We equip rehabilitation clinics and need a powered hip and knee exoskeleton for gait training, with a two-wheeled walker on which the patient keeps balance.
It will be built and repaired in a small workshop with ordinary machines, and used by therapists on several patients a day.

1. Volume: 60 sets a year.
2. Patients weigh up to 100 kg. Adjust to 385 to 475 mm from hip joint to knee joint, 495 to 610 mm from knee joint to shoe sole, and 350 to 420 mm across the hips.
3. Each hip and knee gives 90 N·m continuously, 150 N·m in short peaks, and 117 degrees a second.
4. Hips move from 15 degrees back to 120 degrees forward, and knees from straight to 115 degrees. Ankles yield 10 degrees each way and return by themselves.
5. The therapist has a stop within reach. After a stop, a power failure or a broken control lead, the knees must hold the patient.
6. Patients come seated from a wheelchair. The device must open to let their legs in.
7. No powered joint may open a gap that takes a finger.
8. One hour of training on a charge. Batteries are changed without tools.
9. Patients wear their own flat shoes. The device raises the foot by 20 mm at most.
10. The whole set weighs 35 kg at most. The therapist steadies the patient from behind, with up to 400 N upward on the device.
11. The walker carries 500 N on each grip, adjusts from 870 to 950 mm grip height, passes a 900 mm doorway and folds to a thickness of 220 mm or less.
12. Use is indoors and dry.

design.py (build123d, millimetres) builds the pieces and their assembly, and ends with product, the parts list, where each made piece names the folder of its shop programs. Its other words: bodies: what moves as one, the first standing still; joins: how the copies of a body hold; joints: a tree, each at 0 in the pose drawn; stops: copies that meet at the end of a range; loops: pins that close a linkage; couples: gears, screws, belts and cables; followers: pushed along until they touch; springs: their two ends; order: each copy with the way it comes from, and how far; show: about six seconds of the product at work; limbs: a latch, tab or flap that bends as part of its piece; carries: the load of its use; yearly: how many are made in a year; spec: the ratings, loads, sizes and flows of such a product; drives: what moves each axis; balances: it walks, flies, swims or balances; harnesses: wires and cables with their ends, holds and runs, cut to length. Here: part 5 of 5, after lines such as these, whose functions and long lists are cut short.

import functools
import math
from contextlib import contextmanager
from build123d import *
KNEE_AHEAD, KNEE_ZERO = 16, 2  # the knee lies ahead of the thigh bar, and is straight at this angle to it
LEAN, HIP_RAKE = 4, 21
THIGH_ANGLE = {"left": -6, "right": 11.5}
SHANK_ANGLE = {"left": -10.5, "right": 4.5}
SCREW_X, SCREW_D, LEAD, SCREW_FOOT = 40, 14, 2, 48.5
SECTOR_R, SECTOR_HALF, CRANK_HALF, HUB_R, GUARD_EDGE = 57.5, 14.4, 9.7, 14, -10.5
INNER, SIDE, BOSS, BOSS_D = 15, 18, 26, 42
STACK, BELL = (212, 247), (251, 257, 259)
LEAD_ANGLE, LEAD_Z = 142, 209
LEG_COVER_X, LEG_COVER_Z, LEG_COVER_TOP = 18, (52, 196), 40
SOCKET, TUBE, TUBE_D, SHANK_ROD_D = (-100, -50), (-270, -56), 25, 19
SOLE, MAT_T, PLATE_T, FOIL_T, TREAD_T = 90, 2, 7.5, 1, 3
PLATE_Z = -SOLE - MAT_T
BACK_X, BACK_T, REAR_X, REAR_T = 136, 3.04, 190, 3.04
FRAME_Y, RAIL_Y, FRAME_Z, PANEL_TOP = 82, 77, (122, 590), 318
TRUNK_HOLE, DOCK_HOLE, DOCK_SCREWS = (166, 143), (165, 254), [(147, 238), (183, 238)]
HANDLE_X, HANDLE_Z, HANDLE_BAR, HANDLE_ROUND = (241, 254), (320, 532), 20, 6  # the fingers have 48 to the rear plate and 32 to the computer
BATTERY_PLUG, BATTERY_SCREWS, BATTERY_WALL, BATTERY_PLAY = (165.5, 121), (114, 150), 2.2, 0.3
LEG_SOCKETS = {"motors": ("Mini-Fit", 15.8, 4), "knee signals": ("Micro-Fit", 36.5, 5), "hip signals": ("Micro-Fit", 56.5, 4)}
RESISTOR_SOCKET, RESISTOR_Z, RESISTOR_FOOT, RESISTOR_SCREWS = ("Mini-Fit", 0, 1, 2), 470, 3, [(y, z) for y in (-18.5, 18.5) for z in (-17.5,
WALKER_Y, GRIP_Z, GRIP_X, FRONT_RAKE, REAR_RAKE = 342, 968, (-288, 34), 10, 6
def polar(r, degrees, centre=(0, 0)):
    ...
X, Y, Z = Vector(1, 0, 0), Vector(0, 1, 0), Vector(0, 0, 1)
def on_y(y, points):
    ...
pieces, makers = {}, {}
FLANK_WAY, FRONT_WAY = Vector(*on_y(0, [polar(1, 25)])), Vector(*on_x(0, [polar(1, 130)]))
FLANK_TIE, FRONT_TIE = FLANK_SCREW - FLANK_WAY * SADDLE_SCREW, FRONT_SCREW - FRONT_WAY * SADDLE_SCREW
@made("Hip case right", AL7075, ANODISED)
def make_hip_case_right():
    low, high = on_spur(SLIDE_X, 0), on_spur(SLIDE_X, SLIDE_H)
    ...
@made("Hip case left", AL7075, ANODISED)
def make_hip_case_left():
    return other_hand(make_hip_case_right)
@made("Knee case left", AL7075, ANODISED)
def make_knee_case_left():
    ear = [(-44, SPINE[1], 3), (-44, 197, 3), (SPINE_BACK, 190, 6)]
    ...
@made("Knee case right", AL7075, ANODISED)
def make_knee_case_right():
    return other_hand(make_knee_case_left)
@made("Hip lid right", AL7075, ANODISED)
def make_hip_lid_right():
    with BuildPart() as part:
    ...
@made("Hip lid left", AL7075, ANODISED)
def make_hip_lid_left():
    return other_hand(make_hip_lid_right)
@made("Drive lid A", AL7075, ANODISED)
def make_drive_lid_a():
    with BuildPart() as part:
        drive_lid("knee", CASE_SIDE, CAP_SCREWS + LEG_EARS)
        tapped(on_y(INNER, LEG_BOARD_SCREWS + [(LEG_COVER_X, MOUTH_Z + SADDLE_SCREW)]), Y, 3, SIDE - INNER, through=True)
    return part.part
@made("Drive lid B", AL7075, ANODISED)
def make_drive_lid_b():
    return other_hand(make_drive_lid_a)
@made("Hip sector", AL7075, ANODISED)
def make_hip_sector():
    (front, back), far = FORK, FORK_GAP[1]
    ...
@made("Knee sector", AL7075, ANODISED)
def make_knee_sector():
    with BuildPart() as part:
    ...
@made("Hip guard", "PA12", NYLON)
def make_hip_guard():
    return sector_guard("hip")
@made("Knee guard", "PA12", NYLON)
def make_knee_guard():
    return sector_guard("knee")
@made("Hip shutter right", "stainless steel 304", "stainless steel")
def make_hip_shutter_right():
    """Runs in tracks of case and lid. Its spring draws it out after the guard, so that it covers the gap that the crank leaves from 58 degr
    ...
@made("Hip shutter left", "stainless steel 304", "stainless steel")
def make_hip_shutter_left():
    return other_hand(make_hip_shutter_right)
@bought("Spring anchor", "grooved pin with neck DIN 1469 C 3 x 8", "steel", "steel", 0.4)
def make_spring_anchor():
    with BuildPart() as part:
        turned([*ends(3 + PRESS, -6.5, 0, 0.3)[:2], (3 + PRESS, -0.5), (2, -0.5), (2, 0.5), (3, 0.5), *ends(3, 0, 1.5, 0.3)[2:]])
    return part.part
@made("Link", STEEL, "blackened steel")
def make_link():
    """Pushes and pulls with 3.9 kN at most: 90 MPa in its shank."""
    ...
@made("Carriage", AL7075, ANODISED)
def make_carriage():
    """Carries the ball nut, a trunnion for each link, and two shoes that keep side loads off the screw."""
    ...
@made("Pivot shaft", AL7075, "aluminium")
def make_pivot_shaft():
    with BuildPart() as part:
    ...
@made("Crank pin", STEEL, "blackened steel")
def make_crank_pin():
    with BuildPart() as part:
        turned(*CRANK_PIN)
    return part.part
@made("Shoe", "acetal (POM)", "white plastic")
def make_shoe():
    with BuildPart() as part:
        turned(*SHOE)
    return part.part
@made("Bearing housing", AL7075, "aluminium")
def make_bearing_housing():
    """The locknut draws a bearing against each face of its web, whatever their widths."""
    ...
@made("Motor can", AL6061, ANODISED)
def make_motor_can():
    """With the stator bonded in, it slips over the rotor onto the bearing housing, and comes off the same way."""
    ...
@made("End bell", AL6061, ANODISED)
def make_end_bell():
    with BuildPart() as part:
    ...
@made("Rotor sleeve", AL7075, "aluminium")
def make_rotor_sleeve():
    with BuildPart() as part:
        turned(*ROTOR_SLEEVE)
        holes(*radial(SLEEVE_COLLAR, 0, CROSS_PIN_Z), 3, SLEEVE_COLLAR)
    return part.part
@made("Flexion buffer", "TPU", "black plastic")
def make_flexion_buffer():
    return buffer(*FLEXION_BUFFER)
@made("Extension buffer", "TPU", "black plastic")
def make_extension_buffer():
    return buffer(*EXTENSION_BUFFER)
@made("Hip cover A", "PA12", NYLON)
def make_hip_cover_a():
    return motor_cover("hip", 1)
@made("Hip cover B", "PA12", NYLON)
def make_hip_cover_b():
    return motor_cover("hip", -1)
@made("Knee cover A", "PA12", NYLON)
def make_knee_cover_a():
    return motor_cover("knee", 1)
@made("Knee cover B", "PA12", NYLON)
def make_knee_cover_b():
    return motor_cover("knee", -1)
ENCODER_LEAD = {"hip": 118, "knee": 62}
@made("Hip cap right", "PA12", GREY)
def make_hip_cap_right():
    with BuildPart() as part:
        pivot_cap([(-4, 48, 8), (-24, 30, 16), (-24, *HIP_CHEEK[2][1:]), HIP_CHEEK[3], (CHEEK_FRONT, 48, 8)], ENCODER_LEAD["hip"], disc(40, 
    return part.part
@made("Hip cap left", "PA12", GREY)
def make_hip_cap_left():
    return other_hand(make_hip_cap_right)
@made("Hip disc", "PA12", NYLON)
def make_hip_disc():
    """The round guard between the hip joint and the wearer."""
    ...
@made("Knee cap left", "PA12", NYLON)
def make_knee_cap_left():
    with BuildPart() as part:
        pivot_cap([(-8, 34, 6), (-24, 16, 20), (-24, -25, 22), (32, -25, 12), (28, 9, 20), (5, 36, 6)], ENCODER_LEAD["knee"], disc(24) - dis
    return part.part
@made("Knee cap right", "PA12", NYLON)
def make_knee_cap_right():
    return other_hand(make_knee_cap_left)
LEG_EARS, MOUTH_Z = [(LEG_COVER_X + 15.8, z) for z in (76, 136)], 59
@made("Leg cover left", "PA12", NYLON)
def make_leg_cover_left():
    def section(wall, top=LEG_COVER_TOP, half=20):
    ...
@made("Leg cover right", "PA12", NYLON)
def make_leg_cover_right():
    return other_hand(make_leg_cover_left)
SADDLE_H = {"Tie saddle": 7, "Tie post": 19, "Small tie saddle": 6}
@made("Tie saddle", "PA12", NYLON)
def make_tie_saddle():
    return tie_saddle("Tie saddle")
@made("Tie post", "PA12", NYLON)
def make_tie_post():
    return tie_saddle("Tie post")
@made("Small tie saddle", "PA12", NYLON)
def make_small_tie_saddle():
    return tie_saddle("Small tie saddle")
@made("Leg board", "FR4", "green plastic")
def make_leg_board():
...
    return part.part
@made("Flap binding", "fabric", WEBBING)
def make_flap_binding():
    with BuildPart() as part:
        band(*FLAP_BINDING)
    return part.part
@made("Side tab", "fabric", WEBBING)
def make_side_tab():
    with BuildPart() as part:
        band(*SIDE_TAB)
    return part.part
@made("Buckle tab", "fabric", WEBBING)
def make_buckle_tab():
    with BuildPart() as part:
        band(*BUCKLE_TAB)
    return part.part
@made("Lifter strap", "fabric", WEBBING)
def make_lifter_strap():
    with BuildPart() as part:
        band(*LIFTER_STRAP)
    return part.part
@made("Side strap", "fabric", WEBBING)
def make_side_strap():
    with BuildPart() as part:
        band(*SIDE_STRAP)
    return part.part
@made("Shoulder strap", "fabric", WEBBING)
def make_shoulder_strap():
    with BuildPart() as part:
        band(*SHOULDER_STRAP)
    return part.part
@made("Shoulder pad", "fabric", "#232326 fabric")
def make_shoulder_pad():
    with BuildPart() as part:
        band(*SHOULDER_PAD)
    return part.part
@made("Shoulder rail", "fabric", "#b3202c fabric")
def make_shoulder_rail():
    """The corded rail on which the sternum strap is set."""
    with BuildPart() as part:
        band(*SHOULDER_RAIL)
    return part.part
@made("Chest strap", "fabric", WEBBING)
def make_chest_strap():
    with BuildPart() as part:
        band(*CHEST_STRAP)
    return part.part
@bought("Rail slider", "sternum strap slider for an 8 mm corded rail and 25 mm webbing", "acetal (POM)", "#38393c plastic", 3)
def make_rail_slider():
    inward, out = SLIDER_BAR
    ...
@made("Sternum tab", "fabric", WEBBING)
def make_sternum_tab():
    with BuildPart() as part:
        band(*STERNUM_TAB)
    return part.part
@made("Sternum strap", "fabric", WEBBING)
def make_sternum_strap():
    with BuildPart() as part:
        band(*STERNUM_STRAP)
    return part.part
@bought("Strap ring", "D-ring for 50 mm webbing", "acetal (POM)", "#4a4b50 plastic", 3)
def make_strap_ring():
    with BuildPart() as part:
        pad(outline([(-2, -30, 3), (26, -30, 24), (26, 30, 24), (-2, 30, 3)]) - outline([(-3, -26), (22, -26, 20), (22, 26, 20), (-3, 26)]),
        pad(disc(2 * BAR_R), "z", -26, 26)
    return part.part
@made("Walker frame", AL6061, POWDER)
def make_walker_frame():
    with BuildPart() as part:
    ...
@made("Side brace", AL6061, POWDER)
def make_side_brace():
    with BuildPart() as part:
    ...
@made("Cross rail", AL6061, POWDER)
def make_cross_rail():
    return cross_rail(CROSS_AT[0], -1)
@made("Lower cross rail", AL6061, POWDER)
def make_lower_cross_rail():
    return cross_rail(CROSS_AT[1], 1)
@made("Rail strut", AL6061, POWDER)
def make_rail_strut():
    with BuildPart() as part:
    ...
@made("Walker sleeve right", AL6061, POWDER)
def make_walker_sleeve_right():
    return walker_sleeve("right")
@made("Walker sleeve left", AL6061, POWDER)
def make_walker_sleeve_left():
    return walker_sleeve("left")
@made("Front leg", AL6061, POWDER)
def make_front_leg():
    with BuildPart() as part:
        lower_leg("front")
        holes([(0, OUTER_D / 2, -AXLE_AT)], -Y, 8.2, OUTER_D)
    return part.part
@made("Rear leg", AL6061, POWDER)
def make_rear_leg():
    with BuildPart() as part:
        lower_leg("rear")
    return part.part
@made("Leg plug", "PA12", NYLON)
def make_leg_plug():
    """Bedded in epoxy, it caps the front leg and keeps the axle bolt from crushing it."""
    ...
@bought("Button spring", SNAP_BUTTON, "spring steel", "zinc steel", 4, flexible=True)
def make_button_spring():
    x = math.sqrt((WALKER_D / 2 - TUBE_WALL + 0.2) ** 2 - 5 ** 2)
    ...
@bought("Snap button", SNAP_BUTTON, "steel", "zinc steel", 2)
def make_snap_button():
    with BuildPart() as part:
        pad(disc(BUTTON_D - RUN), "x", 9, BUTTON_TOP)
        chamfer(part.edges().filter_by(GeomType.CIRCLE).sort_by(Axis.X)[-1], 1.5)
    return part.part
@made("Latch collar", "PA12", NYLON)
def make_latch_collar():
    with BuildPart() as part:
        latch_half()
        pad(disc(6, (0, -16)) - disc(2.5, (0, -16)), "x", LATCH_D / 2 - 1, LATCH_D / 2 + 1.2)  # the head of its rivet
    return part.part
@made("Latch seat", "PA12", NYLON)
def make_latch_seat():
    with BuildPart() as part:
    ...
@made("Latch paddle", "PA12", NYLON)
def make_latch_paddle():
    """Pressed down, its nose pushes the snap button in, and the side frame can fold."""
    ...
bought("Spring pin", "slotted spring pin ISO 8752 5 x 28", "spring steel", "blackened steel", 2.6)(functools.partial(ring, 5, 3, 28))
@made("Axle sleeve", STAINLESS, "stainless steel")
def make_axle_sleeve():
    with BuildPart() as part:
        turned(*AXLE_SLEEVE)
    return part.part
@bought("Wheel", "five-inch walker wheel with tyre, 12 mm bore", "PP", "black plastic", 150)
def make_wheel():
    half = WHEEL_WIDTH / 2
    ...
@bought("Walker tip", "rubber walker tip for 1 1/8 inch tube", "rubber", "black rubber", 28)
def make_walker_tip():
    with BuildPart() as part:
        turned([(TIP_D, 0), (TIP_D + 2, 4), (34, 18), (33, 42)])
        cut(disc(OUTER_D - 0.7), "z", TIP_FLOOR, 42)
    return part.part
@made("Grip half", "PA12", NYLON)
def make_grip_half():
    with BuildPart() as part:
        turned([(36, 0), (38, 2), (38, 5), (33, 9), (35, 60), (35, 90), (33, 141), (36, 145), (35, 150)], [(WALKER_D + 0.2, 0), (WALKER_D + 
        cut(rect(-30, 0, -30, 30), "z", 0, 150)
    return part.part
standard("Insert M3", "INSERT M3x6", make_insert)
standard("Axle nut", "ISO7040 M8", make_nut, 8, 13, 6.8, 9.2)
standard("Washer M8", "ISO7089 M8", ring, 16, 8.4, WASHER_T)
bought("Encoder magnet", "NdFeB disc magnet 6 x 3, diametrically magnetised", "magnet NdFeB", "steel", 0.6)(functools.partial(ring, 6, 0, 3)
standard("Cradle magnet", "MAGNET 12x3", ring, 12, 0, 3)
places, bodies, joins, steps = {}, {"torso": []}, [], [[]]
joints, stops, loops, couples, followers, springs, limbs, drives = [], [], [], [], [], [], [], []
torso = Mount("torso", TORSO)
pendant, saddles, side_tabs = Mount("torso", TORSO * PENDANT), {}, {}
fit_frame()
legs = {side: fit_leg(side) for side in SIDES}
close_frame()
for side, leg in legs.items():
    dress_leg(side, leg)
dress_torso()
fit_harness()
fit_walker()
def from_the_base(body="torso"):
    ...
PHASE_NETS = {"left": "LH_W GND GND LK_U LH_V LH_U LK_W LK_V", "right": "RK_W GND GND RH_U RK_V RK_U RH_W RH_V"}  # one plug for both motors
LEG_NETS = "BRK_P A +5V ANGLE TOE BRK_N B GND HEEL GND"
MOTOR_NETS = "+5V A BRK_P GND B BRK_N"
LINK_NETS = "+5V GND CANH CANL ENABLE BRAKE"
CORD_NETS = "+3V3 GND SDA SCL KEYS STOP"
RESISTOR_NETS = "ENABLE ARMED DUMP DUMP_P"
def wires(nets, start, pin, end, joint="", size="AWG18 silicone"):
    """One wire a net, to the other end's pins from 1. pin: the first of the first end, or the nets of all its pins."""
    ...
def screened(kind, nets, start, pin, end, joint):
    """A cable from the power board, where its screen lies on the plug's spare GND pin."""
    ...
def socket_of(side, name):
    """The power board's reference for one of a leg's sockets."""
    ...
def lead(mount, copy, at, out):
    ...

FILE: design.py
def motor_lead(case, copy, r, z, angle=LEAD_ANGLE):
    return lead(case, copy, (*polar(r, angle, (SCREW_X, 0)), z), (*polar(1, angle), 0))


def angle_lead(case, copy, kind):
    return lead(case, copy, *on_y(BOSS + 2.5, [polar(18, ENCODER_LEAD[kind])]), *on_y(0, [polar(1, ENCODER_LEAD[kind])]))


def tie(mount, copy, at, along):
    return {"tie": copy, "at": mount.point(*at), "along": mount.way(along)}


def leg_harnesses(side, leg):
    pelvis, hip, thigh, knee, shank, rod, foot, upper, lower, ankle = (leg[k] for k in "pelvis hip thigh knee shank rod foot upper lower ankle".split())
    number, letter, r = (pelvis.hand + 3) // 2, side[0].upper(), LEG_CABLE_D / 2 + 0.75
    duct = polar(33, LEAD_ANGLE, (SCREW_X, 0))
    braid, sleeve = (lambda *via, cover=cover: {"via": list(via), "cover": cover} for cover in ("braid", "sleeve"))

    def inline(kind, out, mate):
        case, at, row = {"hip": (hip, (11, -22.5, 172), X), "knee": (knee, (26, 26, 135), Y)}[kind]
        return {"by": "MR30", "body": case.body, "at": case.point(*at), "out": case.way(out), "row": case.way(row), "mates": f"{side.title()} {mate}"}

    trunk = {  # its three plugs pass the rail's hole one by one
        "name": f"{side.title()} leg cable", "after": "@right shank",
        "ends": {**{name: {"board": "Power board-1", "ref": socket_of(side, name), "out": pelvis.way(-Z), "keyed": "its own number of poles, and too short for the other leg's socket"} for name in LEG_SOCKETS},
                 "leg": {"board": lower["board"], "ref": "J1"}, "hip": inline("hip", -Z, "hip motor lead.plug"), "knee": inline("knee", -Z, "knee motor lead.plug"),
                 "tacho": motor_lead(hip, upper["encoder"], 15, ENCODER_Z["hip"] + 5, 180), "angle": angle_lead(hip, upper["angle"], "hip")},
        "holds": {"rail": {"by": f"Trunk grommet-{number}", "at": pelvis.point(TRUNK_HOLE[0], RAIL_Y + 1, TRUNK_HOLE[1]), "along": pelvis.way(Y)},
                  "flank": tie(hip, upper["flank tie"], FLANK_TIE - Y * (SADDLE_H["Tie post"] + TRUNK_D / 2 + 0.75), FLANK_WAY),
                  "tape": {"by": "tape", "on": upper["case"], "at": hip.point(2, -SIDE - 2, 178), "along": hip.way(Z)},
                  "front": tie(hip, upper["front tie"], FRONT_TIE - X * (SADDLE_H["Tie saddle"] + r), FRONT_WAY),
                  "thigh": tie(thigh, leg["post"], (HEAD_TIE[0], SECTOR_HALF + SADDLE_H["Tie post"] + r, HEAD_TIE[1]), Z),
                  "mouth": tie(knee, lower["tie"], (LEG_COVER_X, SIDE + SADDLE_H["Small tie saddle"] + r, MOUTH_Z), (-0.2, 0, 1))},
        "runs": [*([name, length, "rail"] for name, length in zip(LEG_SOCKETS, (88, 67, 53))),
                 braid("rail", 140, pelvis.point(172, 130, 150), pelvis.point(160, 172, 138), "flank"),
                 braid("flank", 110, hip.point(18, -42, 124), hip.point(-10, -20, 116), "front"),
                 braid("front", 262, thigh.point(-5, 50, 25), thigh.point(5, 52, -60), "thigh"),
                 braid("thigh", 420, thigh.point(-45, 44, -235), thigh.point(-122, 30, -310), thigh.point(-130, 26, -385), thigh.point(-80, 28, -420), "mouth"),
                 ["mouth", 32, "leg"], ["mouth", 68, "knee"],
                 ["flank", 76, hip.point(28, -34, 128), "hip"],
                 ["flank", 100, hip.point(18, -32, 130), "tape", 105, hip.point(6, -16, 215), hip.point(6, -8, 252), "tacho"],
                 ["front", 90, hip.point(-20, 24, 45), "angle"]],
        "cables": [*(screened("3x1", "U V W", "motors", PHASE_NETS[side], kind, letter + kind[0].upper()) for kind in ("hip", "knee")),
                   screened("5x2x0.14", LEG_NETS.removesuffix(" GND"), "knee signals", 1, "leg", letter + "K"),
                   screened("2x2x0.08", "+5V GND A B", "hip signals", 1, "tacho", letter + "H"), screened("3x0.08", "+5V GND ANGLE", "hip signals", 5, "angle", letter + "H")]}
    hip_motor = {
        "name": f"{side.title()} hip motor lead", "after": upper["stator"],
        "ends": {"plug": {**inline("hip", Z, "leg cable.hip"), "after": "@right shank", "fitted_in_place": True}, "motor": motor_lead(hip, upper["stator"], 23, LEAD_Z, -LEAD_ANGLE)},
        "runs": [["plug", 35, hip.point(12, -21, 198), "motor"]],
        "wires": wires("U V W", "plug", 1, "motor", letter + "H")}
    knee_motor = {
        "name": f"{side.title()} knee motor lead", "after": lower["stator"],
        "ends": {"plug": {**inline("knee", Z, "leg cable.knee"), "after": "@right shank", "fitted_in_place": True}, "motor": motor_lead(knee, lower["stator"], 23, LEAD_Z)},
        "runs": [["plug", 75, knee.point(22, 26, 168), knee.point(15, 23.5, 190), "motor"]],
        "wires": wires("U V W", "plug", 1, "motor", letter + "K")}
    drive = {
        "name": f"{side.title()} brake and encoder lead", "after": "@right shank",
        "ends": {"board": {"board": lower["board"], "ref": "J2"}, "brake": motor_lead(knee, lower["brake"], 24, BELL[2] + 12),
                 "tacho": motor_lead(knee, lower["encoder"], 15, ENCODER_Z["knee"] + 5)},
        "runs": [["board", 110, knee.point(10, 22, 192), knee.point(11, 21, 225), knee.point(*duct, 258), "brake"],
                 {"via": ["board", 140, knee.point(7, 20, 190), knee.point(6, 15, 212), knee.point(7, 16, 275), "tacho"], "cover": "twisted"}],
        "wires": wires("BRK_P BRK_N", "board", MOTOR_NETS, "brake", size="AWG26 PTFE") + wires("+5V GND A B", "board", MOTOR_NETS, "tacho", size="AWG28 PTFE")}
    coil = [rod.point(*polar(18, 90 + 90 * k), 180 - 12 * k) for k in range(9)]  # two loose turns follow the shank's length
    sensors = {
        "name": f"{side.title()} foot cable", "after": "@right shank",
        "ends": {"board": {"board": lower["board"], "ref": "J3"}, "angle": angle_lead(knee, lower["angle"], "knee"), "sole": lead(foot, ankle["sensor"], (-10, 15, PLATE_Z - PLATE_T - FOIL_T / 2), Y)},
        "holds": {"lid": tie(knee, lower["tie"], (LEG_COVER_X - 6.5, SIDE + 5, MOUTH_Z), Z),
                  "shank": tie(shank, leg["tube"], (0, TUBE_D / 2 + 1.6, -108), Z), "collar": tie(shank, leg["tube"], (0, TUBE_D / 2 + 1.6, -218), Z),
                  "ankle": tie(rod, ankle["rocker"], (0, ROCKER_HALF + 1.8, 50), Z),
                  "foot": tie(foot, ankle["tie"], FOOT_TIE + Y * (SADDLE_H["Small tie saddle"] + 1.3), Z)},
        "runs": [["board", 80, knee.point(13, 35, 100), knee.point(7, 30, 74), "lid"], ["lid", 50, "angle"],
                 braid("lid", 190, knee.point(-4, 35, 25), shank.point(4, 35, -30), "shank"),
                 braid("shank", 114, "collar"), braid("collar", 330, *coil, "ankle"), braid("ankle", 112, "foot"), braid("foot", 55, foot.point(-10, 24, -85), "sole")],
        "wires": wires("+5V GND ANGLE", "board", 1, "angle", size="AWG28 PTFE") + wires("+5V TOE_IN HEEL_IN", "board", 4, "sole", size="AWG28 PTFE")}
    battery = {
        "name": f"{side.title()} battery lead", "after": "Standoff-4",
        "ends": {"dock": lead(pelvis, f"Dock socket-{number}", (BATTERY_PLUG[0], BATTERY_PLUG[1] - 8, DOCK_HOLE[1]), -Y),
                 "power": {"board": "Power board-1", "ref": f"J{number}", "out": pelvis.way(Z), "after": "@power board", "keyed": "either inlet takes either battery"}},
        "holds": {name: tie(pelvis, saddles[pelvis.hand * y, z], (BACK_X + SADDLE_H["Small tie saddle"] + 3, y, z), Z) for name, (y, z) in zip(("low", "high"), LEAD_TIES)},
        "runs": [["dock", 110, pelvis.point(DOCK_HOLE[0], 72, DOCK_HOLE[1]), "low", 85, "high", 80, pelvis.point(162, 45, 422), "power"]],
        "wires": [["GND", "dock.1", "power.1", "AWG16 silicone black", 10], [f"PACK_{letter}", "dock.2", "power.2", "AWG16 silicone red", 10]]}
    cells = Vector(*BATTERY_PLUG, BATTERY_FLOOR + 9)
    pack = {
        "name": f"{side.title()} pack leads", "after": f"Cell pack-{number}",
        "ends": {"cells": lead(pelvis, f"Cell pack-{number}", cells + Y * PACK_LEADS, Y), "plug": lead(pelvis, f"Pack plug-{number}", cells - Y * 8, -Y)},
        "runs": [["cells", 20, "plug"]],
        "wires": [["GND", "cells.1", "plug.1", "AWG16 silicone black", 10], [f"PACK_{letter}", "cells.2", "plug.2", "AWG16 silicone red", 10]]}
    return [trunk, hip_motor, knee_motor, drive, sensors, battery, pack]


harnesses = [harness for side, leg in legs.items() for harness in leg_harnesses(side, leg)] + [
    {"name": "Computer link", "after": "Ribbed panel-1",
     "ends": {"power": {"board": "Power board-1", "ref": "J5"}, "computer": {"board": "Computer board-1", "ref": "J1", "keyed": "too short for the cord's socket"}},
     "runs": [{"via": ["power", 100, "computer"], "cover": "twisted"}],
     "wires": wires(LINK_NETS, "power", 1, "computer", size="AWG26 silicone")},
    {"name": "Main switch lead", "after": "@top cap",
     "ends": {"power": {"board": "Power board-1", "ref": "J6"}, "switch": lead(torso, "Main switch-1", (*SWITCH_AT, FRAME_Z[1]), -Z)},
     "holds": {"plate": {"by": "tape", "on": "Back plate-1", "at": torso.point(BACK_X + 1.6, -18, 540), "along": torso.way(Z)}},
     "runs": [["power", 178, torso.point(168, -38, 450), torso.point(150, -38, 495), "plate", 70, "switch"]],
     "wires": [["SW_OUT", "power.1", "switch.1", "AWG24 silicone orange", 0.3], ["SW_IN", "power.2", "switch.2", "AWG24 silicone red", 0.3]]},
    {"name": "Braking resistor lead", "after": "@power board",
     "ends": {"power": {"board": "Power board-1", "ref": "J7", "out": torso.way(Z)}, "resistor": lead(torso, "Braking resistor-1", (BACK_X + 14, 0, RESISTOR_Z - 32.5), -Z)},
     "runs": [["power", 70, "resistor"]],
     "wires": [[net, f"power.{k}", f"resistor.{k}", *(("AWG16 silicone white", 7) if k > 2 else ("AWG24 silicone orange", 0.15))] for k, net in enumerate(RESISTOR_NETS.split(), 1)]},
    {"name": "Controller cord", "after": "Handle frame-1",  # its coil is a corrugated sleeve
     "ends": {"computer": {"board": "Computer board-1", "ref": "J2", "after": "@hand controller"}, "keys": {"board": "Controller board-1", "ref": "J1", "after": "@controller board", "fitted_in_place": True}},
     "holds": {"plate": tie(torso, saddles["cord"], (OUTSIDE_X + SADDLE_H["Small tie saddle"] + 4.6, CORD_TIE_Y, CORD_Z), Y),
               "handle": tie(torso, "Handle frame-1", (sum(HANDLE_X) / 2, -91, 372), (0, 0.09, 1)),
               "coil": {"at": pendant.point(-140, *CORD_AT), "along": pendant.way(X)},
               "nose": {"by": "Cord boot-1", "at": pendant.point(-106, *CORD_AT), "along": pendant.way(X)}},
     "runs": [["computer", 36, "plate"], {"via": ["plate", 138, torso.point(208, -102, 455), "handle"], "cover": "sleeve"},
              {"via": ["handle", 365, torso.point(220, -122, 315), torso.point(218, -165, 360), torso.point(226, -170, 540), "coil"], "cover": "conduit 6"},
              ["coil", 34, "nose", 28, "keys"]],
     "wires": wires(CORD_NETS, "computer", 1, "keys", size="AWG26 silicone")},
]


def stride(left_hip, left_knee, right_hip, right_knee, seconds):
    move = {}
    for side, hip, knee in (("left", left_hip, left_knee), ("right", right_hip, right_knee)):
        move[f"{side} hip"] = hip - THIGH_ANGLE[side] - LEAN
        move[f"{side} knee"] = knee - THIGH_ANGLE[side] - KNEE_ZERO + SHANK_ANGLE[side]
    return {"move": move, "seconds": seconds}

def copies(piece):
    return [place * makers[piece]() for place in places[piece]]


if __name__ == "__main__":
    assembly = Compound(children=[
        *copies("Hip case right"),  # Hip case right
        *copies("Hip case left"),  # Hip case left
        *copies("Knee case left"),  # Knee case left
        *copies("Knee case right"),  # Knee case right
        *copies("Hip lid right"),  # Hip lid right
        *copies("Hip lid left"),  # Hip lid left
        *copies("Drive lid A"),  # Drive lid A
        *copies("Drive lid B"),  # Drive lid B
        *copies("Hip sector"),  # Hip sector
        *copies("Knee sector"),  # Knee sector
        *copies("Hip guard"),  # Hip guard
        *copies("Knee guard"),  # Knee guard
        *copies("Hip shutter right"),  # Hip shutter right
        *copies("Hip shutter left"),  # Hip shutter left
        *copies("Spring anchor"),  # Spring anchor
        *copies("Link"),  # Link
        *copies("Carriage"),  # Carriage
        *copies("Pivot shaft"),  # Pivot shaft
        *copies("Crank pin"),  # Crank pin
        *copies("Shoe"),  # Shoe
        *copies("Bearing housing"),  # Bearing housing
        *copies("Motor can"),  # Motor can
        *copies("End bell"),  # End bell
        *copies("Rotor sleeve"),  # Rotor sleeve
        *copies("Flexion buffer"),  # Flexion buffer
        *copies("Extension buffer"),  # Extension buffer
        *copies("Hip cover A"),  # Hip cover A
        *copies("Hip cover B"),  # Hip cover B
        *copies("Knee cover A"),  # Knee cover A
        *copies("Knee cover B"),  # Knee cover B
        *copies("Hip cap right"),  # Hip cap right
        *copies("Hip cap left"),  # Hip cap left
        *copies("Hip disc"),  # Hip disc
        *copies("Knee cap left"),  # Knee cap left
        *copies("Knee cap right"),  # Knee cap right
        *copies("Leg cover left"),  # Leg cover left
        *copies("Leg cover right"),  # Leg cover right
        *copies("Tie saddle"),  # Tie saddle
        *copies("Tie post"),  # Tie post
        *copies("Small tie saddle"),  # Small tie saddle
        *copies("Leg board"),  # Leg board
        *copies("Hip ball screw"),  # Hip ball screw
        *copies("Hip ball nut"),  # Hip ball nut
        *copies("Knee ball screw"),  # Knee ball screw
        *copies("Knee ball nut"),  # Knee ball nut
        *copies("Stator"),  # Stator
        *copies("Rotor"),  # Rotor
        *copies("Thrust bearing inner"),  # Thrust bearing inner
        *copies("Thrust bearing outer"),  # Thrust bearing outer
        *copies("Pivot bearing inner"),  # Pivot bearing inner
        *copies("Pivot bearing outer"),  # Pivot bearing outer
        *copies("Tail bearing inner"),  # Tail bearing inner
        *copies("Tail bearing outer"),  # Tail bearing outer
        *copies("Crank bush"),  # Crank bush
        *copies("Wrist bush"),  # Wrist bush
        *copies("Rotor pin"),  # Rotor pin
        *copies("Encoder hub"),  # Encoder hub
        *copies("Locknut"),  # Locknut
        *copies("Brake hub"),  # Brake hub
        *copies("Brake"),  # Brake
        *copies("Motor encoder"),  # Motor encoder
        *copies("Joint encoder"),  # Joint encoder
        *copies("Hinge pin"),  # Hinge pin
        *copies("Thigh head right"),  # Thigh head right
        *copies("Thigh head left"),  # Thigh head left
        *copies("Thigh bar"),  # Thigh bar
        *copies("Thigh support right"),  # Thigh support right
        *copies("Thigh support left"),  # Thigh support left
        *copies("Thigh pad right"),  # Thigh pad right
        *copies("Thigh pad left"),  # Thigh pad left
        *copies("Thigh strap"),  # Thigh strap
        *copies("Plunger body"),  # Plunger body
        *copies("Plunger pin"),  # Plunger pin
        *copies("Hinge bush"),  # Hinge bush
        *copies("Shank tube"),  # Shank tube
        *copies("Shin key"),  # Shin key
        *copies("Shank collar"),  # Shank collar
        *copies("Shin bracket"),  # Shin bracket
        *copies("Shin shell"),  # Shin shell
        *copies("Shin pad"),  # Shin pad
        *copies("Shin strap"),  # Shin strap
        *copies("Shank rod"),  # Shank rod
        *copies("Ankle rocker"),  # Ankle rocker
        *copies("Ankle housing right"),  # Ankle housing right
        *copies("Ankle housing left"),  # Ankle housing left
        *copies("Ankle lid"),  # Ankle lid
        *copies("Ankle pin"),  # Ankle pin
        *copies("Ankle tappet"),  # Ankle tappet
        *copies("Ankle bush"),  # Ankle bush
        *copies("Stop knob"),  # Stop knob
        *copies("Foot plate right"),  # Foot plate right
        *copies("Foot plate left"),  # Foot plate left
        *copies("Tread"),  # Tread
        *copies("Sole sensor"),  # Sole sensor
        *copies("Foot mat"),  # Foot mat
        *copies("Heel stop"),  # Heel stop
        *copies("Foot binding"),  # Foot binding
        *copies("Foot strap"),  # Foot strap
        *copies("Binding plate"),  # Binding plate
        *copies("Ladder strap"),  # Ladder strap
        *copies("Ratchet buckle"),  # Ratchet buckle
        *copies("Pelvic block"),  # Pelvic block
        *copies("Width slide"),  # Width slide
        *copies("Back plate"),  # Back plate
        *copies("Side rail right"),  # Side rail right
        *copies("Side rail left"),  # Side rail left
        *copies("Ribbed panel"),  # Ribbed panel
        *copies("Rear plate"),  # Rear plate
        *copies("Handle frame"),  # Handle frame
        *copies("Handle post"),  # Handle post
        *copies("Pelvic cover"),  # Pelvic cover
        *copies("Computer cover"),  # Computer cover
        *copies("Top cap"),  # Top cap
        *copies("Main switch"),  # Main switch
        *copies("Switch nut"),  # Switch nut
        *copies("Trunk grommet"),  # Trunk grommet
        *copies("Lead grommet"),  # Lead grommet
        *copies("Battery case right"),  # Battery case right
        *copies("Battery case left"),  # Battery case left
        *copies("Battery lid"),  # Battery lid
        *copies("Pack plug"),  # Pack plug
        *copies("Cell pack"),  # Cell pack
        *copies("Battery dock right"),  # Battery dock right
        *copies("Battery dock left"),  # Battery dock left
        *copies("Dock socket"),  # Dock socket
        *copies("Battery guide right"),  # Battery guide right
        *copies("Battery guide left"),  # Battery guide left
        *copies("Power board"),  # Power board
        *copies("Computer board"),  # Computer board
        *copies("Controller board"),  # Controller board
        *copies("Servo drive"),  # Servo drive
        *copies("Braking resistor"),  # Braking resistor
        *copies("Display"),  # Display
        *copies("Key switch"),  # Key switch
        *copies("Key plunger"),  # Key plunger
        *copies("Stop switch"),  # Stop switch
        *copies("Stop plunger"),  # Stop plunger
        *copies("Board spacer"),  # Board spacer
        *copies("Standoff"),  # Standoff
        *copies("Controller face"),  # Controller face
        *copies("Cord boot"),  # Cord boot
        *copies("Controller back"),  # Controller back
        *copies("Centre key"),  # Centre key
        *copies("Arrow key"),  # Arrow key
        *copies("Side key"),  # Side key
        *copies("Menu key"),  # Menu key
        *copies("Stop key"),  # Stop key
        *copies("Cradle"),  # Cradle
        *copies("Back pad"),  # Back pad
        *copies("Pad facing"),  # Pad facing
        *copies("Pad binding"),  # Pad binding
        *copies("Spine cushion"),  # Spine cushion
        *copies("Lumbar cushion"),  # Lumbar cushion
        *copies("Sacral cushion"),  # Sacral cushion
        *copies("Pad zip"),  # Pad zip
        *copies("Seat flap"),  # Seat flap
        *copies("Seat binding"),  # Seat binding
        *copies("Seat loop"),  # Seat loop
        *copies("Buckle"),  # Buckle
        *copies("Sternum buckle"),  # Sternum buckle
        *copies("Side buckle"),  # Side buckle
        *copies("Side buckle plug"),  # Side buckle plug
        *copies("Strap anchor"),  # Strap anchor
        *copies("Strap bar"),  # Strap bar
        *copies("Torso flap"),  # Torso flap
        *copies("Flap binding"),  # Flap binding
        *copies("Side tab"),  # Side tab
        *copies("Buckle tab"),  # Buckle tab
        *copies("Lifter strap"),  # Lifter strap
        *copies("Side strap"),  # Side strap
        *copies("Shoulder strap"),  # Shoulder strap
        *copies("Shoulder pad"),  # Shoulder pad
        *copies("Shoulder rail"),  # Shoulder rail
        *copies("Chest strap"),  # Chest strap
        *copies("Rail slider"),  # Rail slider
        *copies("Sternum tab"),  # Sternum tab
        *copies("Sternum strap"),  # Sternum strap
        *copies("Strap ring"),  # Strap ring
        *copies("Walker frame"),  # Walker frame
        *copies("Side brace"),  # Side brace
        *copies("Cross rail"),  # Cross rail
        *copies("Lower cross rail"),  # Lower cross rail
        *copies("Rail strut"),  # Rail strut
        *copies("Walker sleeve right"),  # Walker sleeve right
        *copies("Walker sleeve left"),  # Walker sleeve left
        *copies("Front leg"),  # Front leg
        *copies("Rear leg"),  # Rear leg
        *copies("Leg plug"),  # Leg plug
        *copies("Button spring"),  # Button spring
        *copies("Snap button"),  # Snap button
        *copies("Latch collar"),  # Latch collar
        *copies("Latch seat"),  # Latch seat
        *copies("Latch paddle"),  # Latch paddle
        *copies("Spring pin"),  # Spring pin
        *copies("Axle sleeve"),  # Axle sleeve
        *copies("Wheel"),  # Wheel
        *copies("Walker tip"),  # Walker tip
        *copies("Grip half"),  # Grip half
        *copies("Insert M3"),  # Insert M3
        *copies("Axle nut"),  # Axle nut
        *copies("Washer M8"),  # Washer M8
        *copies("Encoder magnet"),  # Encoder magnet
        *copies("Cradle magnet"),  # Cradle magnet
        *copies("Button screw M5x12"),  # Button screw M5x12
        *copies("Cap screw M5x40"),  # Cap screw M5x40
        *copies("Flat screw M3x8"),  # Flat screw M3x8
        *copies("Button screw M3x6"),  # Button screw M3x6
        *copies("Button screw M4x12"),  # Button screw M4x12
        *copies("Tapping screw 10"),  # Tapping screw 10
        *copies("Cap screw M8x25"),  # Cap screw M8x25
        *copies("Flat screw M3x10"),  # Flat screw M3x10
        *copies("Dowel 4x10"),  # Dowel 4x10
        *copies("Shutter spring left"),  # Shutter spring left
        *copies("Cap screw M4x16"),  # Cap screw M4x16
        *copies("Button screw M3x8"),  # Button screw M3x8
        *copies("Dowel 10x24"),  # Dowel 10x24
        *copies("Button screw M4x10"),  # Button screw M4x10
        *copies("Button screw M4x16"),  # Button screw M4x16
        *copies("Dowel 5x28"),  # Dowel 5x28
        *copies("Dowel 4x16"),  # Dowel 4x16
        *copies("Cap screw M3x25"),  # Cap screw M3x25
        *copies("Dowel 5x32"),  # Dowel 5x32
        *copies("Cap screw M6x30"),  # Cap screw M6x30
        *copies("Dowel 5x24"),  # Dowel 5x24
        *copies("Front ankle spring left"),  # Front ankle spring left
        *copies("Button screw M5x20"),  # Button screw M5x20
        *copies("Rear ankle spring left"),  # Rear ankle spring left
        *copies("Button screw M6x16"),  # Button screw M6x16
        *copies("Button screw M4x8"),  # Button screw M4x8
        *copies("Cap screw M5x20"),  # Cap screw M5x20
        *copies("Cap screw M6x25"),  # Cap screw M6x25
        *copies("Dowel 6x32"),  # Dowel 6x32
        *copies("Shutter spring right"),  # Shutter spring right
        *copies("Front ankle spring right"),  # Front ankle spring right
        *copies("Rear ankle spring right"),  # Rear ankle spring right
        *copies("Tapping screw 13"),  # Tapping screw 13
        *copies("Button screw M3x20"),  # Button screw M3x20
        *copies("Cap screw M5x70"),  # Cap screw M5x70
        *copies("Button screw M3x10"),  # Button screw M3x10
        *copies("Button screw M5x16"),  # Button screw M5x16
        *copies("Cap screw M4x10"),  # Cap screw M4x10
        *copies("Flat screw M4x10"),  # Flat screw M4x10
        *copies("Flat screw M3x12"),  # Flat screw M3x12
        *copies("Cap screw M8x70"),  # Cap screw M8x70
    ])

product = {
    "name": "Lower-limb walking exoskeleton with walker",
    "yearly": 60,
    "pieces": pieces,
    "bodies": bodies,
    "joins": joins,
    "joints": from_the_base(),
    "stops": stops,
    "loops": loops,
    "couples": couples,
    "followers": followers,
    "springs": springs,
    "limbs": limbs,
    "drives": drives,
    # Rails
    #   VBAT  48 V, 15 A a side: two cell packs by the battery leads to J1 and J2 of the power board, each behind a fuse and two diodes
    #   VM    48 V, 25 A peak and half that without end: VBAT through the stop switch Q10 to Q15, to four servo drives that are limited to 300 W
    #         above 57.5 V the chopper Q4 leads what the motors give back, 1 kW at most, through a 7 A time-lag fuse into the braking resistor (J7);
    #         it runs on VM itself, so also with the main switch off, and a TVS stands behind it. ENABLE passes the resistor's thermal cut-out
    #   VCC   5 V, 3 A: step-down converter behind a 2 A fuse and the main switch (switch lead, J6), for the drives' logic
    #   +5V   VCC behind a 1 A fuse, for encoders, soles and computer
    #   +3V3  0.8 A: regulator on the computer board, for processor, inertial sensor and hand controller
    # Loads and inputs, left and right; phases and signals run in screened cables of their own, and A and B are an RS-485 pair
    #   hip motor, motor encoder, joint encoder: servo drives A2 and A4, by the leg cable's branches at the hip
    #   knee motor: servo drives A1 and A3, by leg cable and motor lead; its encoder: by leg cable, leg board, and brake and encoder lead
    #   knee brake, 48 V 0.15 A: from VBAT through a 1 A fuse and Q6 (ENABLE), by the same way, and back through its own Q3 or Q8 (BRAKE) and Q5 (ENABLE);
    #         A2 and A4 read back the feed, both returns and the chopper
    #   knee joint encoder, toe and heel sensors: inputs of A1 and A3, by foot cable, leg board and leg cable
    #   display and keys: I2C of the computer board, by the controller cord; the drives: its CAN bus, by the computer link
    #   stop: the latching key, a broken cord or the watchdog clears the computer board's latch. ENABLE falls, the drives lose
    #         their enable and their supply, and the brakes close, until the cause is gone and the therapist starts again
    "harnesses": harnesses,
    "order": steps[0],
    "balances": True,
    "show": [stride(32, 62, 6, 4, 0.9), stride(20, 9, -6, 6, 0.9), stride(6, 4, 32, 62, 0.9), stride(-6, 6, 20, 9, 0.9),
             stride(50, 78, 6, 4, 1.2), stride(20, 9, -6, 6, 1.2), stride(6, 4, 50, 78, 1.2), stride(-2, 6.5, 15.5, 9, 1.2)],
    "carries": [{"on": ["Foot plate left-1", "Foot plate right-1"], "newtons": 1000}],  # a wearer of 100 kg
    "spec": {
        "grams": 26000,
        "volts": 48,
        "loads": [{"on": "Handle frame-1", "newtons": 400, "way": [0, 0, 1]}, *({"on": f"Walker frame-{k}", "newtons": 500, "way": [0, 0, -1], "at": [-130, y, GRIP_Z]} for k, y in ((1, -WALKER_Y), (2, WALKER_Y)))],
    },
}
